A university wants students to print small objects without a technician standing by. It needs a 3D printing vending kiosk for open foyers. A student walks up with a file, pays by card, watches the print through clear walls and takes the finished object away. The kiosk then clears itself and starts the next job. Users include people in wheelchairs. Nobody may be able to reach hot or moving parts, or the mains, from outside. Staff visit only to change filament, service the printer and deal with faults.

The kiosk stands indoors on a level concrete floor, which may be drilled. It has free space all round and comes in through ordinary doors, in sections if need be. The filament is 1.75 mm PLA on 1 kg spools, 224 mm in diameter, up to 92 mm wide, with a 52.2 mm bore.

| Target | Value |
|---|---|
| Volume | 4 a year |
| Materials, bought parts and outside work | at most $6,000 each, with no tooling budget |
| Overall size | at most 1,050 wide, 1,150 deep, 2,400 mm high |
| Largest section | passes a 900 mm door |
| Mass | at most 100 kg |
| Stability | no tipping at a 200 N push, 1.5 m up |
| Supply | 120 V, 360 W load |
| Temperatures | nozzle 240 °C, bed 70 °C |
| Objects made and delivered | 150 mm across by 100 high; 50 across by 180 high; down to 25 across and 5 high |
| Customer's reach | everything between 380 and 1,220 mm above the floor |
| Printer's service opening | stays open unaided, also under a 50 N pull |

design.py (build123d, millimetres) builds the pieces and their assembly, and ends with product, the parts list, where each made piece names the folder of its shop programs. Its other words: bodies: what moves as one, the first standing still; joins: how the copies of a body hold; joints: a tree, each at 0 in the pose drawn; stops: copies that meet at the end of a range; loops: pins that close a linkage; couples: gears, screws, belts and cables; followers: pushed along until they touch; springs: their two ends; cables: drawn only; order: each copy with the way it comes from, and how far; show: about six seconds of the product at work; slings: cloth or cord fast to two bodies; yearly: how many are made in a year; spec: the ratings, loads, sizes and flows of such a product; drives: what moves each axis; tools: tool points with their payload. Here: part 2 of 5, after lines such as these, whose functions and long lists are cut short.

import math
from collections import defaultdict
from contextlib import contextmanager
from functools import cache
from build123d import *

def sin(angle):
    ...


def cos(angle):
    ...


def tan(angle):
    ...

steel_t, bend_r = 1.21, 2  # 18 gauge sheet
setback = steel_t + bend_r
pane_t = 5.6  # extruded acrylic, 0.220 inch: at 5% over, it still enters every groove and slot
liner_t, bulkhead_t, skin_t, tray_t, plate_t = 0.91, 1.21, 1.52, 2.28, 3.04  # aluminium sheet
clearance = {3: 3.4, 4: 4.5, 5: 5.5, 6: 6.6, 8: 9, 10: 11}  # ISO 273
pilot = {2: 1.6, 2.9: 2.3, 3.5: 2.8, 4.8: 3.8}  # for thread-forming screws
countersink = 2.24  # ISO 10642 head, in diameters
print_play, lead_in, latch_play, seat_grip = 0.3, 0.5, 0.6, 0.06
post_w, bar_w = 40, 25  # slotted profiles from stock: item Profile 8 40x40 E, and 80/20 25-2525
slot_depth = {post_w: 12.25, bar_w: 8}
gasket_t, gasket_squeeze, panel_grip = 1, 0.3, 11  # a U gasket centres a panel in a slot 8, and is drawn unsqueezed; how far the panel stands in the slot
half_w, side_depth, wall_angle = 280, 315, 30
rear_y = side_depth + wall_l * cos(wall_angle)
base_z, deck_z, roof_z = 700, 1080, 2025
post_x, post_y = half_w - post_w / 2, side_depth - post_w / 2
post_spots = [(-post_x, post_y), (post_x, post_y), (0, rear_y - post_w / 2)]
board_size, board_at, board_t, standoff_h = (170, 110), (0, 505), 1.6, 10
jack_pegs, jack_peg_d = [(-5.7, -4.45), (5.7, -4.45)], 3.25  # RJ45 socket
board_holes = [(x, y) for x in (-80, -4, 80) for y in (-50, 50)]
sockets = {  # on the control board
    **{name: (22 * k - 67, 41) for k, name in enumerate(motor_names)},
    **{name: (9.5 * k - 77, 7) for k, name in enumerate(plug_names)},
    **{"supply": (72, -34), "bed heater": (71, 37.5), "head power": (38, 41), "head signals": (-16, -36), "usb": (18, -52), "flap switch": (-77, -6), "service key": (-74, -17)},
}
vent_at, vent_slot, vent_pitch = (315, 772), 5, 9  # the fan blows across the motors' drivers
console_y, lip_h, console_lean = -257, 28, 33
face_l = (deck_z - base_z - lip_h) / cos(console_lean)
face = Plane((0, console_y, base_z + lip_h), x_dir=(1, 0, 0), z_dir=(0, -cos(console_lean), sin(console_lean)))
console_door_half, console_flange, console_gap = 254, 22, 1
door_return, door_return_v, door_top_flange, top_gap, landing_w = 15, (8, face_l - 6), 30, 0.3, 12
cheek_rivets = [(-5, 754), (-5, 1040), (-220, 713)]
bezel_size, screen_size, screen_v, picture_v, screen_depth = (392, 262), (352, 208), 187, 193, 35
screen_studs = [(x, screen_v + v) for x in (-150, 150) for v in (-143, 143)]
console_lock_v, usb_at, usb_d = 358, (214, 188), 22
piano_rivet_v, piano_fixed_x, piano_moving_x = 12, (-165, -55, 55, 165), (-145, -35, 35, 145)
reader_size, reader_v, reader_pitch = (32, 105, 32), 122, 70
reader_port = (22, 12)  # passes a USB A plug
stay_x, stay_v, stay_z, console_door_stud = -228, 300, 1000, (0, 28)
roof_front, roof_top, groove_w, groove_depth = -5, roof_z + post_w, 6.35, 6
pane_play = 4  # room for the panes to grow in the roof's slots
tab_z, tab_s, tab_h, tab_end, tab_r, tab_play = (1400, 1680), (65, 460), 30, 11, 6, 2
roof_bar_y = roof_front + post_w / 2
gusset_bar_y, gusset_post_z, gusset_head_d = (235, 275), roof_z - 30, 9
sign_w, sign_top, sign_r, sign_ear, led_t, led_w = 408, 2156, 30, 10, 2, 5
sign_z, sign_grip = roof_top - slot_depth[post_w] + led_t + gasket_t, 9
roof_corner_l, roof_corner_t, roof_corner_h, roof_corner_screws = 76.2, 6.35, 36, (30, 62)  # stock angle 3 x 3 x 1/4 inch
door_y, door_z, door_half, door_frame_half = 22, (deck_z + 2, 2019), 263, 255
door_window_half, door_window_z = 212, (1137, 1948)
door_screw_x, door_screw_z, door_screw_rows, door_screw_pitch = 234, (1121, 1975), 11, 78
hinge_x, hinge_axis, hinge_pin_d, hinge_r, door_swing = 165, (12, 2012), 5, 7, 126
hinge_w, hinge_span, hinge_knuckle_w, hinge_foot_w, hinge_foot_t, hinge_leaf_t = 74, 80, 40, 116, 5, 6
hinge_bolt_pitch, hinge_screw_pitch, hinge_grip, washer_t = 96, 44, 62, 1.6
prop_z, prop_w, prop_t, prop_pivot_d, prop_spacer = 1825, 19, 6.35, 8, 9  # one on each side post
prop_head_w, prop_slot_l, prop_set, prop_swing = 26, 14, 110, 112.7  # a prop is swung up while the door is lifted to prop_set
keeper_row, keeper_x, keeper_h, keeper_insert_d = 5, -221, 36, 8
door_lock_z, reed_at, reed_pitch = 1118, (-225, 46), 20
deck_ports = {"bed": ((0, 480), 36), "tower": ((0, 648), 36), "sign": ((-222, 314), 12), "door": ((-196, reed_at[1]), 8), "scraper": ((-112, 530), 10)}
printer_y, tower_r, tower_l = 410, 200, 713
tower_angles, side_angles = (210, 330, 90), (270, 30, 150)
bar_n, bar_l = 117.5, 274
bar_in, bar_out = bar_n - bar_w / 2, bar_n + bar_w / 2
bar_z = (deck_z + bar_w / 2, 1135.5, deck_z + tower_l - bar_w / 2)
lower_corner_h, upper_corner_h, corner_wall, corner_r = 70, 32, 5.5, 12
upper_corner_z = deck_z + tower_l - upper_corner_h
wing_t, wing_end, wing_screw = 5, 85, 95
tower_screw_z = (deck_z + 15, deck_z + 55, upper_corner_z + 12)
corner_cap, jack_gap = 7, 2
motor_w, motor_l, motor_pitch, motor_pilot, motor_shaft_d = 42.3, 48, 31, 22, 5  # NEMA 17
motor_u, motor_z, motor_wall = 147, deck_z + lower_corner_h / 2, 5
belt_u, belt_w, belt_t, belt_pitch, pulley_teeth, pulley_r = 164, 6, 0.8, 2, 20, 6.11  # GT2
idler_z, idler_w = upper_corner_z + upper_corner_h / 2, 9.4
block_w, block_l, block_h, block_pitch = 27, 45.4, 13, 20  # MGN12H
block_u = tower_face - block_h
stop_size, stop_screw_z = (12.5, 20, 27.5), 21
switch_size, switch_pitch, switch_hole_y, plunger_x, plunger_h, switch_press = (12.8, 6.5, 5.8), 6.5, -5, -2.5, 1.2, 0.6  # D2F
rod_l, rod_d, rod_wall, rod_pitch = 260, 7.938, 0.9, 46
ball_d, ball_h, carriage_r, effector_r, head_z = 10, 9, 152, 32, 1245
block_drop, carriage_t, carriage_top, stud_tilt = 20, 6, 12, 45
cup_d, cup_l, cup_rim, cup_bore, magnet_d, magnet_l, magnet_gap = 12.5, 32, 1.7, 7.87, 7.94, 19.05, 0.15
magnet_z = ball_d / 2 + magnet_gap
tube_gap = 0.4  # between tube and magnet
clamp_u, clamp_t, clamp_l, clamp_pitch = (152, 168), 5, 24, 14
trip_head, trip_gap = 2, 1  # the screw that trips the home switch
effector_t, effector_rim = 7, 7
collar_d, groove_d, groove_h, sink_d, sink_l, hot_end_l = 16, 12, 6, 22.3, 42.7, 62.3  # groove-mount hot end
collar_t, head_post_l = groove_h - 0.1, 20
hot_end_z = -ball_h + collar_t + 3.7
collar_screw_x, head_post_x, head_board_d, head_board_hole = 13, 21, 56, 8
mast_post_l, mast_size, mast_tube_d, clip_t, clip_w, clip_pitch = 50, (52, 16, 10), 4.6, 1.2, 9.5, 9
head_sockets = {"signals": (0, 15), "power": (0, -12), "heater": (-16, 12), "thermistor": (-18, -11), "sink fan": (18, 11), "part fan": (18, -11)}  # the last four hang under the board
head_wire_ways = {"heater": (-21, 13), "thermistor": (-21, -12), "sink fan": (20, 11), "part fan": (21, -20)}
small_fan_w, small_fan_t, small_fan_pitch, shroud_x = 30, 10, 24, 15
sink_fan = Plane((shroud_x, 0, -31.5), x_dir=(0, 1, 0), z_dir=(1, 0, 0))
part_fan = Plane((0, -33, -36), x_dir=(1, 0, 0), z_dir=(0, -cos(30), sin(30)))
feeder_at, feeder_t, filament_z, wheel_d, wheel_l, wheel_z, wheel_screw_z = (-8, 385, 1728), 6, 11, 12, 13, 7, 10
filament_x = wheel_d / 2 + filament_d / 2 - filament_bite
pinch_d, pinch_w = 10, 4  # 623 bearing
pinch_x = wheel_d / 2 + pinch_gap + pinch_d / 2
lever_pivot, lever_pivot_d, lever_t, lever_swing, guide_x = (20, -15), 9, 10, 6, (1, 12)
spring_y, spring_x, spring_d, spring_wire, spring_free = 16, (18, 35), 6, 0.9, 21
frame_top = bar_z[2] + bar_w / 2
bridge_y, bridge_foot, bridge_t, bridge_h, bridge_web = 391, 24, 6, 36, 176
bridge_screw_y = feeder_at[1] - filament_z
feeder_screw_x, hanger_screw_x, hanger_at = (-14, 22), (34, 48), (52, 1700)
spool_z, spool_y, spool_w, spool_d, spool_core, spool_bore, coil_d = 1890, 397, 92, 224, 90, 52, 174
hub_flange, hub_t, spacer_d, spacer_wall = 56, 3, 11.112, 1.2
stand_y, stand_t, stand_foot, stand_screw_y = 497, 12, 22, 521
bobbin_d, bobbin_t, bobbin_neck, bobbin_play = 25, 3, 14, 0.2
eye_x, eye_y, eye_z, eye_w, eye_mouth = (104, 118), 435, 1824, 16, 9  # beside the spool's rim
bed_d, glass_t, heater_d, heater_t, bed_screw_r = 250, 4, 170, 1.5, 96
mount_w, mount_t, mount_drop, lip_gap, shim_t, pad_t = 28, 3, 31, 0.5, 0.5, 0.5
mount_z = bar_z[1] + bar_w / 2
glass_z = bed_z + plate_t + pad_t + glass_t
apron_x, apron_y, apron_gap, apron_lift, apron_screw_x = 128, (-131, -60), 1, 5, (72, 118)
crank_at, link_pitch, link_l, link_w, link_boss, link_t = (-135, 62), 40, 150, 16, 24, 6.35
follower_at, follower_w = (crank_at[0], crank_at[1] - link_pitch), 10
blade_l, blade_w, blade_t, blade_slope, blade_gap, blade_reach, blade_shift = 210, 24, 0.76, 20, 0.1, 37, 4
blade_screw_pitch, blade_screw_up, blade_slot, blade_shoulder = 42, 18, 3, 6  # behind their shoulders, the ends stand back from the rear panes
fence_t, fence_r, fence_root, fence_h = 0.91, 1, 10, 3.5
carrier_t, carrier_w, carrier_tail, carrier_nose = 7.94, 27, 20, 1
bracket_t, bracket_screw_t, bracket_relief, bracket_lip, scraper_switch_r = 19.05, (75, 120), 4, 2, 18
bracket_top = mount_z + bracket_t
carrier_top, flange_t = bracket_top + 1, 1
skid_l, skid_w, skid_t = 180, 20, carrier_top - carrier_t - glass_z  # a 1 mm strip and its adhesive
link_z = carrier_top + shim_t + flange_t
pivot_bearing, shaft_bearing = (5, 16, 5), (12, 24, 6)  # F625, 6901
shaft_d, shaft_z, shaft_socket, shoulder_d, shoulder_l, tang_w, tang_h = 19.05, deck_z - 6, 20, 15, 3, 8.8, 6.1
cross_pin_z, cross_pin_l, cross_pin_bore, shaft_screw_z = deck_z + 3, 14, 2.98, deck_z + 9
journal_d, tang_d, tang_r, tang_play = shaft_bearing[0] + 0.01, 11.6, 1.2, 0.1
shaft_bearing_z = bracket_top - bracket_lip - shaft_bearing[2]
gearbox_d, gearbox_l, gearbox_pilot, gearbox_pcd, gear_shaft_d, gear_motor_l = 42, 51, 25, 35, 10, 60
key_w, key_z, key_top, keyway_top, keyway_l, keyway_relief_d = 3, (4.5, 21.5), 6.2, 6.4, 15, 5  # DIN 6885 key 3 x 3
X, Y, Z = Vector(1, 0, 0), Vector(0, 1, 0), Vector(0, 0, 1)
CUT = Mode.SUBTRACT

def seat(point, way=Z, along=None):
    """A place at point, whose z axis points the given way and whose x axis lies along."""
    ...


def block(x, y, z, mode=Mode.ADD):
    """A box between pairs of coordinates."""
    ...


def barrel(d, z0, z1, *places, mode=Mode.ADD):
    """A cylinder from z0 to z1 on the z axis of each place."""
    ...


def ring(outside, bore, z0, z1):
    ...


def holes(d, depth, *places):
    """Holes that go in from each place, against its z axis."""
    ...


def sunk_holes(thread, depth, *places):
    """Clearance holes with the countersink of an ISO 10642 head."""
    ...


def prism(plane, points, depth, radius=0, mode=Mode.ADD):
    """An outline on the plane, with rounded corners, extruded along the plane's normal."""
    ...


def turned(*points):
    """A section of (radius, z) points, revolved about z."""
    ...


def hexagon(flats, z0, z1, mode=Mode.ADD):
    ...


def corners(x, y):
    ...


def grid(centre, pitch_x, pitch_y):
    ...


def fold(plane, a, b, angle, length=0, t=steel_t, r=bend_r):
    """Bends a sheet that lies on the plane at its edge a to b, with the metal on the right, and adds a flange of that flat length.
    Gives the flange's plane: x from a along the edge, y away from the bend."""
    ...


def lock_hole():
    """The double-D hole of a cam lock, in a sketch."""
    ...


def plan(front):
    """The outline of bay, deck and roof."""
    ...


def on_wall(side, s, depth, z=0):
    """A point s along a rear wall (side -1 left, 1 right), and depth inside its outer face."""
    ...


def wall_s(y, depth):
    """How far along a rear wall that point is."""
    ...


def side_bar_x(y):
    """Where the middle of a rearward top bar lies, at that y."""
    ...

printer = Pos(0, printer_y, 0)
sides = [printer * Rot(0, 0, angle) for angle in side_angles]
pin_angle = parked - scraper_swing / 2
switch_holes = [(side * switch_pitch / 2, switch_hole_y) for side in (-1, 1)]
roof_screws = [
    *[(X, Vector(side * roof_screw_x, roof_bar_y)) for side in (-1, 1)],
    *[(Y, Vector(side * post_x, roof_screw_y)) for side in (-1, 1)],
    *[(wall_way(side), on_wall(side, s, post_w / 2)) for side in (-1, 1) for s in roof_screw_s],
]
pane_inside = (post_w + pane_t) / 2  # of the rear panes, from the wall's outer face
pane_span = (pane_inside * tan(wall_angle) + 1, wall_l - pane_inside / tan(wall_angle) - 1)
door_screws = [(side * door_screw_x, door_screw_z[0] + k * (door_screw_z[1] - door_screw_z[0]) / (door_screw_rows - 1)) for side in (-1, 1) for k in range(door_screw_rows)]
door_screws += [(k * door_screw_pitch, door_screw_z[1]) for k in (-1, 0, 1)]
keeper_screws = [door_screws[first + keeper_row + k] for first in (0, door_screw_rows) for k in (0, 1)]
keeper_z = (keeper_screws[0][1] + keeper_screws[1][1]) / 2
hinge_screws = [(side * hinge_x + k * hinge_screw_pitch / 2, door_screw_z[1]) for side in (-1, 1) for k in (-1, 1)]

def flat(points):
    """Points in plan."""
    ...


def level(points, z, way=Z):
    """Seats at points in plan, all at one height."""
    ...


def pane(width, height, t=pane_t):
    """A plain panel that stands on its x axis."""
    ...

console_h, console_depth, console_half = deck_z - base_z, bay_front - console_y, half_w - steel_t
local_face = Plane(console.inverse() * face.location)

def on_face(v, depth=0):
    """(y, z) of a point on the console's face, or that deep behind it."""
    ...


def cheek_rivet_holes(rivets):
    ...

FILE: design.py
def cheek(side):
    """A side of the console, with the stile that frames the door. The stile turns in, and ends in a landing for the door's flange."""
    plate = Plane((side * half_w, 0, 0), x_dir=Y * -side, z_dir=X * -side)
    span, stile_w = (3, face_l - 3.5), half_w - console_door_half - console_gap - 2 * setback
    low, high = [on_face(v, setback) for v in span]
    outline = [(0, 0), (-console_depth, 0), (-console_depth, lip_h), low, high, (on_face(face_l)[0] + setback, console_h), (0, console_h)]
    prism(plate, [(-side * y, z) for y, z in outline], steel_t)
    stile = fold(plate, *[(-side * y, z) for y, z in (low, high)][::-side], 90, stile_w)
    start, end = sorted(stile.to_local_coords(local_face.from_local_coords((0, v))).X for v in door_return_v)
    depth = door_return - setback - bend_r
    inward = fold(stile, (start, stile_w), (end, stile_w), 90, depth)
    fold(inward, (0, depth), (end - start, depth), -90, landing_w - bend_r)
    cheek_rivet_holes(cheek_rivets)


@cache
def make_left_cheek():
    with BuildPart() as part:
        cheek(-1)
    return part.part


reader_depth = 2 + reader_size[2] / 2 + 3


@cache
def make_right_cheek():
    with BuildPart() as part:
        cheek(1)
        holes(clearance[3], steel_t, *[seat((half_w, *on_face(reader_v + k * reader_pitch / 2, reader_depth)), X) for k in (-1, 1)])
        with BuildSketch(Plane((half_w, *on_face(reader_v, reader_depth)), x_dir=face.y_dir, z_dir=X)):
            SlotOverall(*reader_port)  # under the card reader, for its lead
        extrude(amount=-steel_t, mode=CUT)
    return part.part


@cache
def make_console_door():
    """Its face lies on XY. Its sides turn in and bear on the stiles' landings, and its top turns back over the console."""
    half, top, inside = console_door_half - setback, face_l - setback * tan((90 - console_lean) / 2), Plane.XY.offset(-steel_t)
    with BuildPart() as door:
        with BuildSketch():
            Polygon(*corners((-half, half), (console_gap, top)), align=None)
            with Locations((0, screen_v)):
                RectangleRounded(bezel_size[0] + 0.6, bezel_size[1] + 0.6, 2, mode=CUT)
            with Locations((0, console_lock_v)):
                add(lock_hole(), mode=CUT)
            for d, spots in ((usb_d + 0.3, [usb_at]), (4, [*screen_studs, console_door_stud, (stay_x, stay_v)]), (3.1, [(x, piano_rivet_v) for x in piano_moving_x])):
                with Locations(*spots):
                    Circle(d / 2, mode=CUT)
        extrude(amount=-steel_t)
        for side in (-1, 1):
            fold(inside, *[(side * half, v) for v in door_return_v][::-side], -90, door_return - setback - top_gap)
        fold(inside, (-half, top), (half, top), console_lean - 90, door_top_flange)
    return door.part


# ================================================================ Case, roof and sign

clear_z = (deck_z - groove_depth, roof_z + panel_grip - pane_play)


@cache
def make_side_pane():
    """x runs rearward from the door. The top corner is cut back for the door's swing; the foot ends with its groove at the post."""
    foot, step_up = side_depth - post_w - door_y - pane_t, groove_depth + 0.5
    width, height, roof = foot + panel_grip, clear_z[1] - clear_z[0], roof_z - clear_z[0]
    with BuildPart() as part:
        prism(Plane.XY, [(0, 0), (foot, 0), (foot, step_up), (width, step_up), (width, height), (4, height), (4, roof - 9), (0, roof - 25)], pane_t)
    return part.part


@cache
def make_rear_pane():
    start, end = pane_span
    with BuildPart() as part:
        pane(end - start, clear_z[1] - clear_z[0])
        with BuildSketch():
            with Locations(*[(s - start, z - clear_z[0]) for s in tab_s for z in tab_z]):
                SlotCenterToCenter(tab_play, clearance[6], rotation=90)  # for the tabs' screws
        extrude(amount=pane_t, mode=CUT)
    return part.part


def tab_wing(x, angle, screw):
    """Bends a tab so that its back would turn at x; the wing takes a pane's screw that far beyond the turn."""
    back = (pane_t + tab_r) * tan(angle / 2)
    side = 1 if x > 0 else -1
    wing = fold(Plane.XY, *[(x - side * back, y) for y in (tab_h / 2, -tab_h / 2)][::side], angle, screw - back + tab_end, pane_t, tab_r)
    holes(clearance[6], pane_t, wing.location * Pos(tab_h / 2, screw - back, pane_t))
    return x - side * back


@cache
def make_side_tab():
    """Holds a rear pane's edge to a side post; drawn from its screw on the post, with x rearward."""
    turn = (post_w - pane_inside * cos(wall_angle)) / sin(wall_angle)
    with BuildPart() as tab:
        end = tab_wing(on_wall(1, turn, pane_inside).Y - post_y, wall_angle, tab_s[0] - turn)
        prism(Plane.XY, corners((-tab_end, end), (-tab_h / 2, tab_h / 2)), pane_t)
        holes(clearance[5], pane_t, (0, 0, pane_t))
    return tab.part


@cache
def make_rear_tab():
    """Holds both rear panes' edges to the rear post; drawn from its screw on the post."""
    turn = wall_s(rear_y - post_w, pane_inside)
    with BuildPart() as tab:
        ends = [tab_wing(on_wall(side, turn, pane_inside).X, 90 - wall_angle, turn - tab_s[1]) for side in (-1, 1)]
        prism(Plane.XY, corners(ends, (-tab_h / 2, tab_h / 2)), pane_t)
        holes(clearance[5], pane_t, (0, 0, pane_t))
    return tab.part


def door_spots(spots):
    return [(x, z - door_z[0]) for x, z in spots]


@cache
def make_case_door():
    with BuildPart() as door:
        with BuildSketch():
            RectangleRounded(2 * door_half, door_z[1] - door_z[0], 2, align=(Align.CENTER, Align.MIN))
            with Locations(*door_spots(door_screws + hinge_screws)):
                Circle(clearance[6] / 2, mode=CUT)
            with Locations(*door_spots([(-hinge_x, door_lock_z), (hinge_x, door_lock_z)])):
                add(lock_hole(), mode=CUT)
        extrude(amount=pane_t)
    return door.part


@cache
def make_door_frame():
    """Stiffens the door from behind."""
    with BuildPart() as frame:
        with BuildSketch():
            RectangleRounded(2 * door_frame_half, door_z[1] - door_z[0] - 4, 2, align=(Align.CENTER, Align.MIN))
            with Locations((0, sum(door_window_z) / 2 - door_z[0])):
                RectangleRounded(2 * door_window_half, door_window_z[1] - door_window_z[0], 5, mode=CUT)
            with Locations(*door_spots([(-hinge_x, door_lock_z), (hinge_x, door_lock_z)])):
                add(lock_hole(), mode=CUT)
            with Locations(*door_spots(door_screws + hinge_screws)):
                Circle(clearance[6] / 2, mode=CUT)
        extrude(amount=pane_t)
    return frame.part


level_pin = (hinge_axis[0] - hinge_axis[1] + keeper_z, hinge_axis[1] + hinge_axis[0] - door_y - 2 * pane_t - keeper_h)
prop_l = round(math.dist((post_y, prop_z), level_pin))


@cache
def make_door_prop():
    """Hangs on a side post; drawn from its pivot. Its weight lays its T-slot over a keeper's pin, and the two props hold the door level.
    Each bears 80 N of the door's weight, and 250 N if the door's edge is pulled down with 50 N; it would buckle at 540 N.
    The pin is caught at both ends of the slot: to free it, one hand lifts the door a little, and the other lifts the prop and springs it past the pin's head."""
    gate, slot = prop_l + prop_slot_l / 2, prop_pivot_d + latch_play
    with BuildPart() as prop:
        with BuildSketch():
            SlotCenterPoint((prop_l / 2, 0), (0, 0), prop_w)
            SlotCenterPoint((prop_l - 10, 0), (prop_l + prop_slot_l - 2, 0), prop_head_w)
            Circle(prop_pivot_d / 2 + print_play / 2, mode=CUT)
            with Locations((gate, 0)):
                SlotCenterToCenter(prop_slot_l, slot, mode=CUT)
                Rectangle(slot, prop_head_w, align=(Align.CENTER, Align.MIN), mode=CUT)
        extrude(amount=prop_t)
    return prop.part


keeper_pin = seat((keeper_x + door_screw_x, 0, keeper_h), -X)
keeper_face = keeper_pin * Pos(0, 0, -washer_t)


@cache
def make_prop_keeper():
    """A clear angle under two of the door's screws, which carries the pin for a prop; drawn from between them. Turned round, it serves the right side."""
    pitch, heel = keeper_screws[1][1] - keeper_screws[0][1], keeper_face.position.X - tab_r
    half, ear, high = pitch / 2 + tab_end, prop_head_w / 2, keeper_h + prop_head_w / 2 - pane_t - tab_r
    with BuildPart() as keeper:
        prism(Plane.XY, corners((-tab_end, heel), (-half, half)), pane_t)
        upright = fold(Plane.XY, (heel, half), (heel, -half), 90, t=pane_t, r=tab_r)
        prism(upright, [(0, 0), (2 * half, 0), (2 * half, 12), (half + ear, high), (half - ear, high), (0, 12)], pane_t)
        holes(clearance[6], pane_t, *level([(0, -pitch / 2), (0, pitch / 2)], pane_t))
        holes(keeper_insert_d, pane_t, keeper_face)
    return keeper.part


hinge_head = roof_z - hinge_axis[1] - hinge_foot_t


@cache
def make_hinge_foot():
    """Hangs under the roof's front bar; x is the hinge's axis."""
    with BuildPart() as foot:
        with BuildSketch(Plane.XY.offset(hinge_head)):
            with Locations((0, roof_bar_y - hinge_axis[0])):
                RectangleRounded(hinge_foot_w, 30, 3)
                with GridLocations(hinge_bolt_pitch, 0, 2, 1):
                    Circle(clearance[5] / 2, mode=CUT)
        extrude(amount=hinge_foot_t)
        with BuildSketch(Plane.YZ):
            Circle(hinge_r)
            Rectangle(2 * hinge_r, hinge_head, align=(Align.CENTER, Align.MIN))
        extrude(amount=hinge_span / 2, both=True)
        block((-hinge_knuckle_w / 2 - print_play, hinge_knuckle_w / 2 + print_play), (-hinge_r, hinge_r), (-hinge_r, hinge_head), CUT)
        holes(hinge_pin_d + print_play, hinge_foot_w, seat((hinge_foot_w / 2, 0, 0), X))
        holes(9.2, (hinge_span - hinge_grip) / 2, seat((-hinge_span / 2, 0, 0), -X))  # the bolt's head
        with BuildSketch(Plane.YZ.offset(hinge_grip / 2)):  # its nut
            RegularPolygon((8 + print_play) / 2, 6, major_radius=False)
        extrude(amount=(hinge_span - hinge_grip) / 2, mode=CUT)
    return foot.part


@cache
def make_hinge_leaf():
    """Screwed to the door's face. It swings free far beyond the prop's height, and meets the foot only with the door's edge out of reach."""
    door, bottom = door_y - hinge_axis[0], -52
    with BuildPart() as leaf:
        block((-hinge_w / 2, hinge_w / 2), (door - hinge_leaf_t, door), (bottom, -hinge_r - 2))
        fillet(leaf.edges().filter_by(Axis.Y).group_by(Axis.Z)[0], 3)
        with BuildSketch(Plane.YZ):
            Circle(hinge_r)
            Polygon((0, 0), (-6, -3.5), (door - hinge_leaf_t, -20), (door, -20), (door, 0), (hinge_r * cos(45), hinge_r * sin(45) - 0.1), align=None)
        extrude(amount=hinge_knuckle_w / 2, both=True)
        holes(hinge_pin_d + print_play, hinge_w, seat((hinge_w / 2, 0, 0), X))
        holes(clearance[6], hinge_leaf_t, *[seat((side * hinge_screw_pitch / 2, door, door_screw_z[1] - hinge_axis[1]), Y) for side in (-1, 1)])
    return leaf.part


@cache
def make_roof_cover():
    """Lies on the five bars and keeps the sign in its slot."""
    with BuildPart() as cover:
        with BuildSketch() as sketch:
            Polygon(*plan(roof_front), align=None)
            fillet(sketch.vertices(), 2)
            with Locations(*post_spots):
                Circle(clearance[8] / 2, mode=CUT)
            with Locations(*flat(point for _, point in roof_screws)):
                Circle(clearance[5] / 2, mode=CUT)
            with Locations((0, roof_bar_y)):
                Rectangle(sign_w + 0.4, groove_w, mode=CUT)
            with Locations((0, 560)), GridLocations(0, 14, 1, 6):
                SlotOverall(110, vent_slot, mode=CUT)  # air outlet
        extrude(amount=skin_t)
    return cover.part


roof_corner_seats = [place for at in roof_corner_screws for place in (seat((at, 0, 0), Y, X), seat((0, at, 0), X, Y))]


@cache
def make_roof_corner():
    """Joins the front bar to a side bar behind their mitre, and takes the twist of the door's hinges; drawn from its heel."""
    leg, t = roof_corner_l, roof_corner_t
    with BuildPart() as corner:
        prism(Plane.XY.offset(-roof_corner_h / 2), [(0, 0), (leg, 0), (leg, t), (t, t), (t, leg), (0, leg)], roof_corner_h)
        barrel(clearance[5], 0, t, *roof_corner_seats, mode=CUT)
    return corner.part


@cache
def make_post_gusset():
    """Ties a side post to the roof; drawn from its clinch nut at the post, with x rearward."""
    rise = roof_z + post_w / 2 - gusset_post_z
    bar = [(y - post_y, rise) for y in gusset_bar_y]
    with BuildPart() as gusset:
        prism(Plane.XY, [(18, -11), (18, rise + 18), (bar[0][0] - 25, rise + 18), (bar[0][0] - 25, rise - 18), (-18, -11)], plate_t, 3)
        holes(clearance[5], plate_t, *level(bar, plate_t))
        holes(6.4, plate_t, (0, 0, plate_t))
    return gusset.part


@cache
def make_sign():
    """Edge-lit plate; two ears stand under the roof cover."""
    with BuildPart() as sign:
        with BuildSketch() as sketch:
            Rectangle(sign_w, sign_top - sign_z, align=(Align.CENTER, Align.MIN))
            fillet(sketch.vertices().group_by(Axis.Y)[-1], sign_r)
            Rectangle(sign_w + 2 * sign_ear, roof_top - sign_z, align=(Align.CENTER, Align.MIN))
        extrude(amount=pane_t)
    return sign.part


# ================================================================ Printer frame: corners are drawn from their tower's axis, x outward


def on_side(n, t, side=1):
    """A corner's point, n out through the side next to it and t along that side."""
    return (n * cos(60) + t * sin(60) - tower_r, side * (n * sin(60) - t * cos(60)))


def side_seat(n, t, z, side):
    """A seat on the inner face of that side, looking into the frame."""
    return seat((*on_side(n, t, side), z), (-cos(60), -side * sin(60), 0), (sin(60), -side * cos(60), 0))


def at_u(u, n):
    """Where the line n of a side crosses u."""
    return (u - tower_r, (n - u * cos(60)) / sin(60))


def corner_body(height, bars, tower_screws):
    """The block round the tower, with a keyed wing behind each bar's end."""
    wing, nose = bar_in - wing_t, tower_r + bar_w / 2 + corner_wall
    half = [at_u(nose, bar_out), on_side(bar_out, bar_l / 2), on_side(bar_in, bar_l / 2), on_side(bar_in, wing_end), on_side(wing, wing_end), at_u(motor_u, wing)]
    with BuildSketch() as sketch:
        Polygon(*half, *[(x, -y) for x, y in reversed(half)], align=None)
        fillet(sketch.vertices().group_by(Axis.X)[-1], corner_r)
        with Locations((-print_play / 2, 0)):
            Rectangle(bar_w + print_play, bar_w + print_play, mode=CUT)
    extrude(sketch.sketch, height)
    for side in (-1, 1):
        for z in bars:
            key = Plane(side_seat(bar_in, bar_l / 2, z, side))
            prism(Plane(key.origin, x_dir=key.y_dir, z_dir=-key.x_dir), [(-3.1, 0), (3.1, 0), (1.6, 1.5), (-1.6, 1.5)], bar_l / 2 - wing_screw - 8)
            holes(clearance[5], wing_t, side_seat(wing, wing_screw, z, side))
    holes(clearance[5], corner_wall, *[seat((nose - tower_r, 0, z), X) for z in tower_screws])


@cache
def make_lower_corner():
    """Carries the motor on its inner wall, with the pulley in the pocket behind."""
    pocket = [at_u(motor_u + motor_wall, bar_in - wing_t), at_u(belt_u + 12, bar_in - wing_t)]
    motor = Plane((motor_u - tower_r, 0, motor_z - deck_z), x_dir=Y, z_dir=-X)
    with BuildPart() as corner:
        corner_body(lower_corner_h, [z - deck_z for z in bar_z[:2]], [z - deck_z for z in tower_screw_z[:2]])
        prism(Plane.XY, pocket + [(x, -y) for x, y in reversed(pocket)], lower_corner_h, 2, CUT)
        with BuildSketch(motor):
            Circle(motor_pilot / 2 + print_play / 2)
        extrude(amount=-motor_wall, mode=CUT)
        holes(clearance[3], tower_r - motor_u + bar_w, *[motor.location * Pos(*spot) for spot in grid((0, 0), motor_pitch, motor_pitch)])  # run on through for the driver
    return corner.part


@cache
def make_upper_corner():
    """Holds the idler. A screw in its cap jacks it up the tower, to tension the belt and to carry the tension."""
    z, nut_u = idler_z - upper_corner_z, belt_u + idler_w / 2 + 3 - tower_r
    with BuildPart() as corner:
        corner_body(upper_corner_h, [bar_z[2] - upper_corner_z], [tower_screw_z[2] - upper_corner_z])
        block((-bar_w / 2 - 1, bar_w / 2 + 1), (-bar_w / 2 - 1, bar_w / 2 + 1), (upper_corner_h - corner_cap, upper_corner_h))
        holes(6, corner_cap, (0, 0, upper_corner_h))  # for a brass insert
        with BuildSketch():
            with Locations((belt_u - tower_r, 0)):
                RectangleRounded(idler_w, 22, 1)
        extrude(amount=upper_corner_h, mode=CUT)
        block((nut_u, nut_u + 5), (-4.1, 4.1), (z - 4.8, upper_corner_h), CUT)  # nut trap
        holes(5.2, 33, seat((motor_u - tower_r, 0, z), -X))
    return corner.part


skirt_z = (bar_z[0] + bar_w / 2 - slot_depth[bar_w], bar_z[1] - bar_w / 2 + slot_depth[bar_w] - 0.3)


@cache
def make_skirt():
    with BuildPart() as skirt:
        pane(bar_l - 0.4, skirt_z[1] - skirt_z[0])
    return skirt.part

@cache
def make_cable_hook():
    """The leads that climb behind the rear tower are laid in from the side; drawn from the tower's face."""
    lane = deck_ports["tower"][0][1] - printer_y - tower_r - bar_w / 2
    near, far = lane - 3.2, lane + 3.2
    outline = [(-10, 0), (22, 0), (22, far + 4), (-21, far + 4), (-21, far - 1.5), (-18, far), (17, far), (17, near), (-21, near), (-21, near - 4), (17, near - 4), (17, wing_t), (-10, wing_t)]
    with BuildPart() as hook:
        prism(Plane.XY.offset(-16), outline, 8)
        block((-10, 10), (0, wing_t), (-16, 8))
        holes(clearance[5], wing_t, seat((0, wing_t, 0), Y))
    return hook.part


stop_switch_z = carriage_top + block_drop - block_l / 2 + plunger_h - switch_press


@cache
def make_end_stop():
    """Stands against the rail's end; z points away from the rail, x away from the tower. The upper one carries the switch."""
    deep, wide, high = stop_size
    with BuildPart() as stop:
        block((0, deep), (-wide / 2, wide / 2), (0, high))
        fillet(stop.edges().filter_by(Axis.X), 1.5)
        with Locations(seat((deep, 0, stop_screw_z), X)):
            CounterBoreHole(clearance[5] / 2, 4.6, deep - wing_t)
        holes(pilot[2], 9, *[seat((deep, y, stop_switch_z - switch_hole_y), X) for y, _ in switch_holes])
    return stop.part


# ================================================================ Delta linkage

stud_way = Vector(-sin(stud_tilt), 0, -cos(stud_tilt))
carriage_studs = [seat(Vector(0, side * rod_pitch / 2, 0) - stud_way * ball_h, stud_way) for side in (-1, 1)]
clamp_screws = [seat((clamp_u[0] + 4.5 - carriage_r, pulley_r, side * clamp_pitch / 2 - block_drop), Y) for side in (-1, 1)]
trip_seat = Pos(block_u - carriage_t / 2 - carriage_r, plunger_x, carriage_top - trip_head - trip_gap)
block_screws = [seat((block_u - carriage_t - carriage_r, y, z), -X) for y, z in grid((0, -block_drop), block_pitch, block_pitch)]


def insert_holes(thread, length, *places):
    """For a brass insert, with room under it for the screw's tip."""
    holes(thread + 1, length, *places)
    holes(thread + 0.4, length + 2.5, *places)


@cache
def make_carriage():
    """Drawn from between its two balls, x toward the tower."""
    back = block_u - carriage_r
    front, horn_w, reach = back - carriage_t, 12, ball_h * sin(stud_tilt)
    edge = horn_w / 2 * sin(stud_tilt)
    horn = [(reach - edge, reach + edge), (reach + edge, reach - edge), (front, 2 * reach - front), (back, 2 * reach - front), (back, 19), (19 - 2 * edge, 19)]
    with BuildPart() as carriage:
        with BuildSketch(Plane.YZ.offset(front)) as sketch:
            half = [(block_w / 2 + 1, -block_drop - block_l / 2), (block_w / 2 + 1, -16), (rod_pitch / 2 + horn_w / 2, -4), (rod_pitch / 2 + horn_w / 2, trip_seat.position.Z)]
            Polygon(*half, *[(-y, z) for y, z in reversed(half)], align=None)
            fillet(sketch.vertices().group_by(Axis.Y)[0], 3)
        extrude(amount=carriage_t)
        for side in (-1, 1):
            prism(Plane.XZ.offset(side * rod_pitch / 2 - horn_w / 2), horn, horn_w)
        block((clamp_u[0] - carriage_r, front), (-3.5, pulley_r), (-block_drop - clamp_l / 2, -block_drop + clamp_l / 2))  # the belt's anvil
        barrel(1.2, 0, belt_u + belt_w / 2 + 0.5 - clamp_u[0] - 8, *[seat((clamp_u[0] + 8 - carriage_r, pulley_r - 0.2, belt_pitch * k - block_drop), X) for k in range(-5, 6)], mode=CUT)  # for its teeth
        holes(2.5, 11, trip_seat)
        with Locations(*block_screws):
            CounterBoreHole(clearance[3] / 2, 3.1, 3, carriage_t)
        holes(pilot[2.9], 10, *clamp_screws)
        insert_holes(4, 6, *carriage_studs)
    return carriage.part


@cache
def make_belt_clamp():
    """Rocks on its heel and presses the teeth of both ends of the belt into the carriage's grooves; drawn from the heel."""
    length = clamp_u[1] - clamp_u[0]
    with BuildPart() as clamp:
        prism(Plane.XY.offset(-clamp_l / 2), [(0, 0), (1.5, 0), (1.5, belt_t), (length, belt_t), (length, belt_t + clamp_t), (0, belt_t + clamp_t)], clamp_l)
        holes(3.2, clamp_t, *[seat((4.5, belt_t + clamp_t, side * clamp_pitch / 2), Y) for side in (-1, 1)])
    return clamp.part


@cache
def make_rod_tube():
    """Both ends are knurled for the cups. They stop short of the magnets: the cups of all six rods are pressed on between the balls of one length jig."""
    with BuildPart() as tube:
        with BuildSketch():
            Circle(rod_d / 2)
            Circle(rod_d / 2 - rod_wall, mode=CUT)
        extrude(amount=tube_l)
        chamfer(tube.edges().filter_by(GeomType.CIRCLE).group_by(SortBy.RADIUS)[-1], cup_mouth)
    return tube.part


cup_seat_r, cup_window, cup_mouth = ball_d / 2 + 0.03, 4.5, 0.3
cup_nose, cup_nose_l, cup_tail, cup_tail_l = 11, 2, 11, 6
tube_z = magnet_z + magnet_l + tube_gap
tube_l = rod_l - 2 * tube_z


@cache
def make_rod_cup():
    """Drawn from the ball's centre. The magnet lies on the floor of its bore, just clear of the ball."""
    end = cup_rim + cup_l
    with BuildPart() as cup:
        turned((0, cup_rim), (cup_nose / 2, cup_rim), (cup_d / 2, cup_rim + cup_nose_l), (cup_d / 2, end - cup_tail_l), (cup_tail / 2, end), (0, end))
        Sphere(cup_seat_r, mode=CUT)
        barrel(cup_window, 0, magnet_z, mode=CUT)
        barrel(cup_bore, magnet_z, end, mode=CUT)
        chamfer(cup.edges().filter_by(GeomType.CIRCLE).group_by(Axis.Z)[-1].sort_by(SortBy.RADIUS)[0], cup_mouth)
    return cup.part


effector_studs = [Rot(0, 0, angle) * Pos(effector_r, side * rod_pitch / 2, -ball_h) for angle in tower_angles for side in (-1, 1)]
collar_screws = [(side * collar_screw_x, y) for side in (-1, 1) for y in (-3, 7.5)]
sink_fan_screws = [sink_fan.location * Pos(side * small_fan_pitch / 2, small_fan_pitch / 2) for side in (-1, 1)]
part_fan_screws = [part_fan.location * Pos(side * small_fan_pitch / 2, -small_fan_pitch / 2) for side in (-1, 1)]


@cache
def make_effector():
    """Six balls round the hot end, with a shroud for the heat sink's fan and a frame for the fan that cools the print."""
    top, under, shroud_y, frame_t = -ball_h, -ball_h - effector_t, 16, 6
    rim = [(Rot(0, 0, angle) * Pos(effector_r + effector_rim, side * (rod_pitch / 2 + 4))).position for angle in sorted(tower_angles) for side in (-1, 1)]
    frame_top = part_fan.from_local_coords((0, small_fan_w / 2, 0))
    frame_back = part_fan.from_local_coords((0, small_fan_w / 2, -frame_t))
    with BuildPart() as effector:
        prism(Plane.XY.offset(under), flat(rim), effector_t, effector_rim - 1)
        block((-shroud_x, shroud_x), (-shroud_y, shroud_y), (hot_end_z - sink_l + 4, under))
        with BuildSketch(part_fan):
            Rectangle(small_fan_w, small_fan_w)
            Circle(small_fan_w / 2 - 2, mode=CUT)
        extrude(amount=-frame_t)
        prism(Plane.YZ.offset(-small_fan_w / 2), [(frame_top.Y, frame_top.Z), (frame_back.Y, frame_back.Z), (-shroud_y, frame_back.Z), (-shroud_y, under), (frame_top.Y, under)], small_fan_w)
        block((-shroud_x, shroud_x), (-sink_d / 2 + 1.5, sink_d / 2 - 1.5), (hot_end_z - sink_l, under - 6), CUT)
        barrel(sink_d + 2, hot_end_z - sink_l, under + 1, mode=CUT)
        holes(collar_d + 2, effector_t, (0, 0, top))
        holes(5, effector_t, *effector_studs)
        holes(5, effector_t, *level(head_wire_ways.values(), top))
        holes(pilot[2.9], 8.5, *level(collar_screws, top))
        holes(pilot[2.9], 7.5, *sink_fan_screws)
        holes(pilot[2.9], frame_t, *part_fan_screws)
    return effector.part


collar_half, collar_depth, fork_d = collar_screw_x + 4, 22, groove_d + 0.1
head_posts = [(side * head_post_x, 0) for side in (-1, 1)]
pinch_seat = seat((collar_half, -groove_d / 2 - 1.55, collar_t / 2), X)


def collar_outline():
    with BuildSketch() as sketch:
        SlotCenterToCenter(2 * head_post_x, 9)
        RectangleRounded(2 * collar_half, collar_depth, 1)
        Circle(fork_d / 2, mode=CUT)
        Rectangle(fork_d, collar_depth, align=(Align.CENTER, Align.MAX), mode=CUT)
    return sketch.sketch


@cache
def make_collar():
    """A fork in the hot end's groove; a screw across its mouth draws it tight on the neck."""
    with BuildPart() as collar:
        extrude(collar_outline(), collar_t)
        holes(3.2, collar_t, *level(collar_screws, collar_t))
        holes(3, collar_t, *level(head_posts, collar_t))
        holes(3, 2 * collar_half, pinch_seat)
        holes(3.2, collar_half, pinch_seat)
    return collar.part


@cache
def make_head_board():
    with BuildPart() as board:
        with BuildSketch():
            Circle(head_board_d / 2)
            Circle(head_board_hole / 2, mode=CUT)
            with Locations(*head_posts):
                Circle(1.6, mode=CUT)
            with Locations(head_sockets["signals"]), Locations(*jack_pegs):
                Circle(jack_peg_d / 2, mode=CUT)
        extrude(amount=board_t)
    return board.part


mast_clips = [seat((0, side * mast_size[1] / 2, mast_size[2] / 2), Y * side, X * side) for side in (1, -1)]


@cache
def make_cable_mast():
    """Stands on two posts above the head board. A clip on each face holds a cable clear of its plug, and the filament's tube runs through the middle."""
    long, wide, high = mast_size
    with BuildPart() as mast:
        prism(Plane.XY, [(-long / 2, -4), (-14, -wide / 2), (14, -wide / 2), (long / 2, -4), (long / 2, 4), (14, wide / 2), (-14, wide / 2), (-long / 2, 4)], high, 2)
        holes(clearance[3], high, *level(head_posts, high))
        with Locations((0, 0, high)):
            CounterSinkHole(mast_tube_d / 2, mast_tube_d / 2 + 1.5, high, 60)
        holes(pilot[2.9], 12, *[place * Pos(clip_pitch, 0) for place in mast_clips])
    return mast.part


@cache
def make_control_board():
    with BuildPart() as board:
        with BuildSketch():
            Rectangle(*board_size)
            with Locations(*board_holes):
                Circle(1.6, mode=CUT)
            with Locations(sockets["head signals"]), Locations(*jack_pegs):
                Circle(jack_peg_d / 2, mode=CUT)
        extrude(amount=board_t)
    return board.part


# ================================================================ Feeder and spool

feeder = Plane(feeder_at, x_dir=X, z_dir=-Y).location
feeder_top, coupling_l = frame_top - feeder_at[2], 5
feeder_depth = feeder_t + print_play + lever_t


@cache
def make_feeder_body():
    """Drawn on the motor's face, y up. The filament runs down through two guides, between wheel and bearing."""
    half, post = motor_w / 2, spring_x[1]
    lever_stop = spring_x[0] + 2 + (spring_y + 6 - lever_pivot[1]) * sin(lever_swing)
    with BuildPart() as body:
        prism(Plane.XY, [(-half, -half), (lever_pivot[0] + 7, -half), (post + 4, spring_y - 8), (post + 4, half + 3), (feeder_screw_x[1] + 6, feeder_top), (-half, feeder_top)], feeder_t, 2)
        with BuildSketch(Plane.XY.offset(feeder_t)):
            Polygon(*corners(guide_x, (-half, -8)), align=None)
            Polygon(*corners(guide_x, (8, half + 3)), align=None)
            Polygon(*corners((lever_stop, post), (spring_y + 4.5, spring_y + 7)), align=None)
            Polygon(*corners((post - 2, post + 4), (spring_y - 7, spring_y + 7)), align=None)
            Polygon(*corners((-half + 2, feeder_screw_x[1] + 5), (feeder_top - 12, feeder_top)), align=None)
        extrude(amount=feeder_depth - feeder_t)
        barrel(lever_pivot_d, feeder_t, feeder_depth + print_play, lever_pivot)
        barrel(motor_pilot + print_play, 0, feeder_depth, mode=CUT)
        sunk_holes(3, feeder_t, *level(grid((0, 0), motor_pitch, motor_pitch)[:2], feeder_t), seat((motor_pitch / 2, motor_pitch / 2, feeder_t)))
        holes(pilot[3.5], feeder_depth + print_play, (*lever_pivot, feeder_depth + print_play))  # the screw goes through the post's root
        holes(2.2, feeder_top + half, seat((filament_x, feeder_top, filament_z), Y))
        holes(7, 6, seat((filament_x, -half, filament_z), -Y))  # for a brass insert
        holes(spring_d + 0.6, 2, seat((post - 2, spring_y, filament_z), -X))
        holes(pilot[3.5], 11, *[seat((x, feeder_top, filament_z), Y) for x in feeder_screw_x])
    return body.part


@cache
def make_feeder_lever():
    """Drawn in the body's coordinates. The spring presses its bearing on the filament; a finger on its tail opens it."""
    x, y = lever_pivot
    with BuildPart() as lever:
        with BuildSketch(Plane.XY.offset(feeder_t + print_play)):
            Polygon((guide_x[1], spring_y + 6), (guide_x[1], 6), (x - 5, y), (x + 1, y - 32), (x + 6, y - 32), (x + 5, y), (spring_x[0] + 2, 6), (spring_x[0] + 2, spring_y + 6), align=None)
            with Locations(lever_pivot):
                Circle(7.5)
                Circle(lever_pivot_d / 2 + print_play / 2, mode=CUT)
            with Locations((pinch_x, 0)):
                Circle(4)
        extrude(amount=lever_t)
        barrel(pinch_d + 1.5, filament_z - pinch_w / 2 - 0.2, filament_z + pinch_w / 2 + 0.2, (pinch_x, 0), mode=CUT)
        barrel(8, feeder_depth, feeder_depth + 1.5, (pinch_x, 0))  # the pin is shut in between this cap and the body
        holes(2.97, lever_t, seat((pinch_x, 0, feeder_depth - lever_t), -Z))
        holes(spring_d + 0.6, 2, seat((spring_x[0] + 2, spring_y, filament_z), X))
    return lever.part


@cache
def make_feed_wheel():
    """Knurled where the filament runs; a set screw bears on the motor shaft's flat."""
    with BuildPart() as wheel:
        barrel(wheel_d, 0, wheel_l)
        chamfer(wheel.edges().filter_by(GeomType.CIRCLE), lead_in)
        holes(motor_shaft_d, wheel_l, (0, 0, wheel_l))
        holes(3, wheel_d / 2, seat((0, wheel_d / 2, wheel_screw_z), Y))
    return wheel.part


@cache
def make_feeder_spring():
    with BuildPart() as spring:
        barrel(spring_d, 0, spring_x[1] - spring_x[0])
        barrel(spring_d - 2 * spring_wire, 0, spring_x[1] - spring_x[0], mode=CUT)
    return spring.part


bridge_bolts = [(side * side_bar_x(bridge_screw_y + 2), bridge_screw_y + 2) for side in (-1, 1)]
bridge_screws = [(feeder_at[0] + x, bridge_screw_y) for x in feeder_screw_x] + [(x, bridge_screw_y) for x in hanger_screw_x]
guide_ends = [seat((eye_x[1], eye_y - bridge_y, eye_z - frame_top), X, Y), Pos(feeder_at[0] + filament_x, bridge_screw_y - bridge_y, bridge_t)]


@cache
def make_feeder_bridge():
    """An angle across the top frame, from which feeder and cable hanger hang; drawn from its rear edge.
    An eye on its arm takes the filament straight off the coil, and a tube leads it from there to the feeder."""
    half = bridge_bolts[1][0] + 5
    spots = lambda points: level([(x, y - bridge_y) for x, y in points], bridge_t)
    with BuildPart() as bridge:
        prism(Plane.XY, corners((-half, half), (-bridge_foot, 0)), bridge_t, 3)
        rib = [(half - 4, bridge_t), (bridge_web / 2, 2 * bridge_t), (bridge_web / 2, bridge_h)]
        prism(Plane.XZ, rib + [(-x, z) for x, z in reversed(rib)], bridge_t)
        holes(clearance[5], bridge_t, *spots(bridge_bolts))
        holes(3.8, bridge_t, *spots(bridge_screws))
        _, y, z = guide_ends[0].position
        block(eye_x, (-bridge_t, y), (0, 2 * bridge_t))
        block(eye_x, (y - eye_w / 2, y + eye_w / 2), (0, z + eye_w / 2))
        with Locations(guide_ends[0] * seat((0, 0, eye_x[0] - eye_x[1]), -Z)):
            CounterSinkHole(1.25, eye_mouth / 2, eye_x[1] - eye_x[0], 60)
        holes(7, 6, *guide_ends)  # for brass inserts
    return bridge.part


head_cable_d, hanger_t = 5.5, 12
hanger_ways = [(hanger_at[0] + side * 6, bridge_screw_y) for side in (-1, 1)]


@cache
def make_cable_hanger():
    """The head's two cables snap into its foot, so that their weight does not pull the magnets apart."""
    x, z = hanger_at[0], hanger_at[1] - frame_top
    left, right = hanger_screw_x[0] - 6, hanger_screw_x[1] + 6
    outline = [(left, 0), (left, -13), (left + 8, -20), (x + 15, z + 42), (x + 15, z + 14), (x - 14, z + 14), (x - 14, z - 12), (x + 16, z - 12), (x + 25, z + 10), (x + 25, z + 46), (right, -16), (right, 0)]
    with BuildPart() as hanger:
        prism(Plane.XZ.offset(-hanger_t / 2), outline, hanger_t)
        holes(pilot[3.5], 11, *[(x, 0) for x in hanger_screw_x])
        for way, _ in hanger_ways:
            barrel(head_cable_d, z - 12, z + 14, (way, 0), mode=CUT)
            block((way - 2.2, way + 2.2), (-hanger_t / 2, 0), (z - 12, z + 14), CUT)
    return hanger.part


stand_bolts = [(side * side_bar_x(stand_screw_y), stand_screw_y) for side in (-1, 1)]


@cache
def make_spool_stand():
    """Drawn from the foot of its front face. The spool's axle drops into its fork, and lifts out without a tool."""
    half, fork = stand_bolts[1][0] + 16, bobbin_neck / 2 + print_play / 2
    axle = spool_z - frame_top + print_play / 2
    with BuildPart() as stand:
        with BuildSketch(Plane.XZ):
            Polygon((-half, 0), (half, 0), (half, 10), (16, axle + 12), (-16, axle + 12), (-half, 10), align=None)
            with Locations((0, axle)):
                Circle(20)
                Circle(fork, mode=CUT)
                Polygon((fork, 0), (fork, 14), (fork + 4, 21), (-fork - 4, 21), (-fork, 14), (-fork, 0), align=None, mode=CUT)
        extrude(amount=-stand_t)
        block((-half, half), (stand_t, stand_t + stand_foot), (0, bridge_t))
        for side in (-1, 1):
            prism(Plane.YZ.offset(side * 28 - 3), [(stand_t, bridge_t), (stand_t + stand_foot, bridge_t), (stand_t, 70)], 6)
        holes(clearance[5], bridge_t, *level([(x, y - stand_y) for x, y in stand_bolts], bridge_t))
    return stand.part


hub_seat, hub_seat_l, hub_l = 22 - seat_grip, 7, spool_w + 2 * hub_t


@cache
def make_spool_hub():
    """A sleeve right through the spool, so that it carries one of any width; each end has a seat for a 608 bearing."""
    bore = [(9, hub_seat_l), (hub_seat / 2, hub_seat_l), (hub_seat / 2, lead_in), (11 + lead_in, 0)]
    flange = [(hub_flange / 2, 0), (hub_flange / 2, hub_t + 0.1 - (hub_flange - spool_bore) / 2), (spool_bore / 2, hub_t + 0.1)]
    with BuildPart() as hub:
        turned(*bore, *flange, (spool_bore / 2, hub_l - 2), (spool_bore / 2 - 2, hub_l), *[(r, hub_l - z) for r, z in reversed(bore)])
    return hub.part


@cache
def make_hub_spacer():
    with BuildPart() as spacer:
        ring(spacer_d, spacer_d - 2 * spacer_wall, 0, hub_l - 2 * hub_seat_l)
    return spacer.part


bobbin_bore, bobbin_nose = 8.1, 11.5
bobbin_waist = [stand_y - spool_y - spool_w - hub_t + z for z in (-bobbin_play, stand_t + bobbin_play)]
bobbin_l = bobbin_waist[1] + bobbin_t


@cache
def make_stand_spacer():
    """A bobbin on the axle's end, whose flanges lie on both faces of the stand's fork; drawn from the bearing."""
    with BuildPart() as bobbin:
        barrel(bobbin_nose, 0, bobbin_waist[0])
        barrel(bobbin_neck, *bobbin_waist)
        barrel(bobbin_d, bobbin_waist[0] - bobbin_t, bobbin_waist[0])
        barrel(bobbin_d, bobbin_waist[1], bobbin_l)
        holes(bobbin_bore, bobbin_l, (0, 0, bobbin_l))
    return bobbin.part


# ================================================================ Bed


@cache
def make_bed_mount():
    """A saddle on the middle of an upper bar, whose lip keeps the glass against the scraper; drawn from the top of the bar, x outward."""
    out, inside, nose = bar_w / 2 + print_play, -bar_w / 2, bed_screw_r - 7 - bar_n
    lip, lip_top = bed_d / 2 + lip_gap - bar_n, glass_z - 1 - mount_z
    section = [(out, 0), (out, -mount_drop), (out + 4, -mount_drop), (out + 4, mount_t), (out + 1, mount_t), (lip + 3, lip_top), (lip, lip_top), (lip, mount_t), (nose, mount_t), (nose, -6), (inside - wing_t, -6), (inside - wing_t, -20), (inside, -20), (inside, 0)]
    with BuildPart() as mount:
        prism(Plane.XZ.offset(-mount_w / 2), section, mount_w)
        holes(clearance[5], wing_t, seat((inside - wing_t, 0, -bar_w / 2), -X))
        insert_holes(3, 4, (bed_screw_r - bar_n, 0, mount_t))
    return mount.part


bed_screws = [(bed_screw_r * cos(angle), bed_screw_r * sin(angle)) for angle in side_angles]


@cache
def make_bed_plate():
    with BuildPart() as plate:
        with BuildSketch():
            Circle(bed_d / 2)
        extrude(amount=plate_t)
        sunk_holes(3, plate_t, *level(bed_screws, plate_t))
    return plate.part


def apron_screws(side):
    return [(side * x, -bar_n) for x in apron_screw_x]


def apron(side):
    """Fills the corner between the round glass and the deck's opening, just under the blade; drawn from the middle of the bed."""
    prism(Plane.XY, corners((side * (mount_w / 2 + lead_in), side * apron_x), apron_y), pane_t, 2)
    barrel(bed_d + 2 * apron_gap, 0, pane_t, mode=CUT)
    sunk_holes(5, pane_t, *level(apron_screws(side), pane_t))


@cache
def make_left_apron():
    with BuildPart() as part:
        apron(-1)
    return part.part


@cache
def make_right_apron():
    with BuildPart() as part:
        apron(1)
    return part.part


# ================================================================ Scraper

bracket_place = sides[2] * Pos(0, 0, bracket_top)
bracket_crank, bracket_follower = flat((bracket_place.inverse() * printer * Pos(*spot)).position for spot in (crank_at, follower_at))
bracket_screws = [(bar_n, t) for t in bracket_screw_t]
bracket_boss, bracket_seat, bracket_bore, bracket_thread_l = shaft_bearing[1] + 8, shaft_bearing[1] - 0.01, shaft_bearing[1] - 4, 13
bracket_step = bracket_crank[1] + bracket_boss / 2 + 4


def bracket_outline():
    (n, t), end = bracket_crank, bracket_screw_t[1] + 10
    with BuildSketch() as sketch:
        Polygon((bar_in + 3, end), (bar_in + 3, bracket_step), (n - bracket_boss / 2, t), (n + bracket_boss / 2, t), (bar_out, end), align=None)
        with Locations(bracket_crank):
            Circle(bracket_boss / 2)
        Circle(bed_d / 2 + 1.5, mode=CUT)
    return sketch.sketch


@cache
def make_scraper_bracket():
    """Lies on an upper bar beside the bed; carries the shaft's bearing and the follower's pivot. Drawn from the middle of the bed, with its top on XY."""
    with BuildPart() as bracket:
        extrude(bracket_outline(), -bracket_t)
        block((bar_in, tower_r), (-bracket_boss, bracket_step), (-bracket_t, bracket_relief - bracket_t), CUT)  # clears the bed's mount
        barrel(bracket_seat, -bracket_t, -bracket_lip, bracket_crank, mode=CUT)
        holes(bracket_bore, bracket_t, bracket_crank)
        holes(5, bracket_thread_l, bracket_follower)
        sunk_holes(5, bracket_t, *bracket_screws)
    return bracket.part


shaft_shoulder, shaft_top, tang_thread_l = shaft_bearing_z - shaft_z, link_z + tang_h - shaft_z, 12
cross_pin_seat = Rot(0, 0, side_angles[2] - pin_angle) * seat((shaft_d / 2, 0, cross_pin_z - shaft_z), X)
shaft_screw_seat, keyway_w = seat((0, shaft_d / 2, shaft_screw_z - shaft_z), Y), key_w + 0.02
keyway_relief_seat = seat((shaft_d / 2, 0, keyway_l + 1.5), X)


@cache
def make_scraper_shaft():
    """Keyed on the gearbox's shaft; its square tang drives the crank. The pin in its wall only trips the switches."""
    root, neck = shaft_top - tang_h, shaft_shoulder - shoulder_l
    with BuildPart() as shaft:
        turned((0, 0), (shaft_d / 2 - lead_in, 0), (shaft_d / 2, lead_in), (shaft_d / 2, neck), (shoulder_d / 2, neck), (shoulder_d / 2, shaft_shoulder), (journal_d / 2, shaft_shoulder), (journal_d / 2, root - 0.2), (tang_d / 2, root), (0, root))
        with BuildSketch(Plane.XY.offset(root)):
            RectangleRounded(tang_w - tang_play, tang_w - tang_play, tang_r)
        extrude(amount=tang_h)
        holes(gear_shaft_d, shaft_socket, seat((0, 0, 0), -Z))
        block((0, keyway_top), (-keyway_w / 2, keyway_w / 2), (0, keyway_l), CUT)
        holes(keyway_relief_d, shaft_d / 2, keyway_relief_seat)  # the slotting tool runs out in it
        holes(4, tang_thread_l, (0, 0, shaft_top))
        holes(4, shaft_d / 2, shaft_screw_seat)
        holes(cross_pin_bore, shaft_d / 2, cross_pin_seat)
    return shaft.part


def link_blank(width, offset=0):
    """A bar with a round boss at each end, from the fixed pivot along x."""
    with BuildSketch() as sketch:
        with Locations((link_l / 2, offset)):
            Rectangle(link_l, width)
        with Locations((0, 0), (link_l, 0)):
            Circle(link_boss / 2)
        fillet([v for v in sketch.vertices() if 0 < v.X < link_l], 5)
    extrude(sketch.sketch, link_t)


link_bore = pivot_bearing[1] - 0.01


@cache
def make_scraper_crank():
    with BuildPart() as crank:
        link_blank(link_w)
        holes(link_bore, link_t, (link_l, 0, link_t))
        with BuildSketch():
            RectangleRounded(tang_w, tang_w, tang_r)
        extrude(amount=link_t, mode=CUT)
    return crank.part


@cache
def make_scraper_follower():
    """Its bar stands back from the bed, so that the heater block clears it when it is parked."""
    with BuildPart() as follower:
        link_blank(follower_w, follower_w / 2)
        holes(link_bore, link_t, (0, 0, link_t), (link_l, 0, link_t))
    return follower.part


# The carrier is drawn from the top of its front pivot; the blade lies on its slope, from its edge.
blade_plane = Plane((blade_shift, -blade_reach, glass_z + blade_gap - carrier_top), x_dir=X, z_dir=(0, -sin(blade_slope), cos(blade_slope)))
blade_screws = [(k * blade_screw_pitch, blade_screw_up) for k in range(-2, 3)]
carrier_front = -blade_reach + (carrier_top - carrier_t + carrier_nose - glass_z - blade_gap) / tan(blade_slope)
blade_bevel = 25


def tapered(front, depth, half, middle=0):
    """The corners of a strip whose ends run in like the rear walls."""
    rear = half - depth * tan(wall_angle)
    return [(middle - half, front), (middle + half, front), (middle + rear, front + depth), (middle - rear, front + depth)]


def carrier_outline():
    with BuildSketch() as sketch:
        Polygon(*tapered(carrier_front, carrier_w, blade_l / 2 - 1, blade_shift), align=None)
        with Locations((0, link_pitch)):
            Circle(carrier_tail / 2)
            Rectangle(carrier_tail, link_pitch + carrier_tail / 2, align=(Align.CENTER, Align.MAX))
        fillet([v for v in sketch.vertices() if abs(v.Y - carrier_front - carrier_w) < 0.01], 5)
    return sketch.sketch


@cache
def make_blade_carrier():
    with BuildPart() as carrier:
        extrude(carrier_outline(), -carrier_t)
        split(bisect_by=blade_plane, keep=Keep.BOTTOM)
        holes(5, carrier_t, (0, 0), (0, link_pitch))
        holes(3, carrier_t, *[blade_plane.location * Pos(*spot) for spot in blade_screws])
    return carrier.part


@cache
def make_blade_skid():
    """Rides on the glass close behind the blade's edge: it keeps the gap and takes the blade's downward push, so the links only steer."""
    with BuildPart() as skid:
        block((blade_shift - skid_l / 2, blade_shift + skid_l / 2), (carrier_front, carrier_front + skid_w), (-carrier_t - skid_t, -carrier_t))
    return skid.part


@cache
def make_blade():
    """Its edge lies on the x axis. With the skid on the glass, it is slid down its slots onto a feeler gauge and screwed tight."""
    with BuildPart() as blade:
        prism(Plane.YZ.offset(-blade_l / 2), [(0, 0), (blade_w, 0), (blade_w, blade_t), (blade_t / tan(blade_bevel), blade_t)], blade_l)
        prism(Plane.XY, [(-blade_l / 2, 0), (blade_l / 2, 0), *[tapered(blade_shoulder, blade_w - blade_shoulder, blade_l / 2)[k] for k in (1, 2, 3, 0)]], blade_t, mode=Mode.INTERSECT)
        with BuildSketch():
            with Locations(*blade_screws):
                SlotCenterToCenter(blade_slot, clearance[3], rotation=90)
        extrude(amount=blade_t, mode=CUT)
    return blade.part


@cache
def make_blade_fence():
    """Lies on the blade under its screws, and stands upright 7 behind the edge: a print rides up no further, and is pushed right over the chute."""
    half = blade_l / 2 - (fence_root - blade_shoulder) * tan(wall_angle)
    with BuildPart() as fence:
        prism(Plane.XY, tapered(fence_root, blade_w - fence_root, half), fence_t)
        fold(Plane.XY, (half, fence_root), (-half, fence_root), 90 + blade_slope, fence_h, fence_t, fence_r)
        holes(clearance[3], fence_t, *level(blade_screws, fence_t))
    return fence.part


# ================================================================ Standard parts

cap_head = {3: (5.5, 3, 2.5), 5: (8.5, 5, 4), 8: (13, 8, 6)}  # diameter, height, key
button_head = {3: (5.7, 1.65, 2), 4: (7.6, 2.2, 2.5), 5: (9.5, 2.75, 3), 6: (10.5, 3.3, 4), 8: (14, 4.4, 5)}
pan_head = {2: (3.8, 1.66), 2.9: (5.5, 2.4), 3.5: (6.6, 2.9), 4.8: (9.1, 3.9)}
nut_size = {3: (5.5, 2.4), 4: (7, 3.2), 5: (8, 4.7), 6: (10, 5.2), 10: (16, 8.4)}  # flats, height
standards = {"Cap screw": "ISO4762", "Button screw": "ISO7380", "Nylon screw": "ISO7380", "Countersunk screw": "ISO10642", "Set screw": "ISO4026", "Tapping screw": "TAPPING"}


@cache
def make_screw(kind, d, length):
    shank = [(0, -length), (0.38 * d, -length), (d / 2, 0.12 * d - length)]
    with BuildPart() as screw:
        if kind == "Cap screw":
            head, high, key = cap_head[d]
            turned(*shank, (d / 2, 0), (head / 2, 0), (head / 2, 0.9 * high), (0.45 * head, high), (0, high))
            hexagon(key, 0.45 * high, high, CUT)
        elif kind in ("Button screw", "Nylon screw"):
            head, high, key = button_head[d]
            turned(*shank, (d / 2, 0), (head / 2, 0), (head / 2, 0.15 * high), (0.45 * head, 0.4 * high), (0.66 * key, high), (0, high))
            hexagon(key, 0.35 * high, high, CUT)
        elif kind == "Countersunk screw":
            turned(*shank, (d / 2, (1 - countersink) * d / 2), (countersink * d / 2, 0), (0, 0))
            hexagon(button_head[d][2], -0.44 * d, 0, CUT)
        elif kind == "Set screw":
            turned(*shank, (d / 2, 0), (0, 0))
            hexagon(d / 2, -d / 2, 0, CUT)
        else:
            head, high = pan_head[d]
            turned((0, -length), (0.1 * d, -length), (d / 2, 0.8 * d - length), (d / 2, 0), (head / 2, 0), (head / 2, 0.58 * high), (head / 3, high), (0, high))
            block((-head / 4, head / 4), (-d / 10, d / 10), (0.46 * high, high), CUT)
            block((-d / 10, d / 10), (-head / 4, head / 4), (0.46 * high, high), CUT)
    return screw.part


@cache
def make_ring(outside, bore, z0, z1):
    """Washers, shims, inserts and clinch standoffs."""
    with BuildPart() as part:
        ring(outside, bore, z0, z1)
    return part.part


@cache
def make_nut(d, flats=None, high=None):
    flats, high = (flats, high) if flats else nut_size[d]
    with BuildPart() as nut:
        hexagon(flats, 0, high)
        barrel(d, 0, high, mode=CUT)
    return nut.part


stop_nut_size = {5: (8, 4.7, 7.2, 6.2), 8: (13, 6.8, 12.2, 9.2)}  # flats and height of the hexagon; diameter of the collar, and height of the whole nut


@cache
def make_stop_nut(d):
    flats, high, collar, top = stop_nut_size[d]
    with BuildPart() as nut:
        add(make_nut(d, flats, high))
        ring(collar, d, high, top)
    return nut.part


@cache
def make_clinch_nut():
    with BuildPart() as nut:
        barrel(6.4, -0.9, 0)
        barrel(8.7, 0, 2)
        barrel(5, -0.9, 2, mode=CUT)
    return nut.part


@cache
def make_keeper_insert():
    """From under its flange; the pin's washer seats on its other end."""
    with BuildPart() as insert:
        barrel(keeper_insert_d, -pane_t, 0)
        barrel(12, 0, 1)
        barrel(6, -pane_t, 1, mode=CUT)
    return insert.part


@cache
def make_trip_screw():
    with BuildPart() as screw:
        turned((0, -10), (1.1, -10), (1.5, -9), (1.5, 0), (0, 0))
        hexagon(5.5, 0, trip_head)
    return screw.part


slot_nut_z, slot_nut_l = {post_w: (-0.7, -9), bar_w: (-0.7, -6)}, {post_w: 16, bar_w: 11.5}
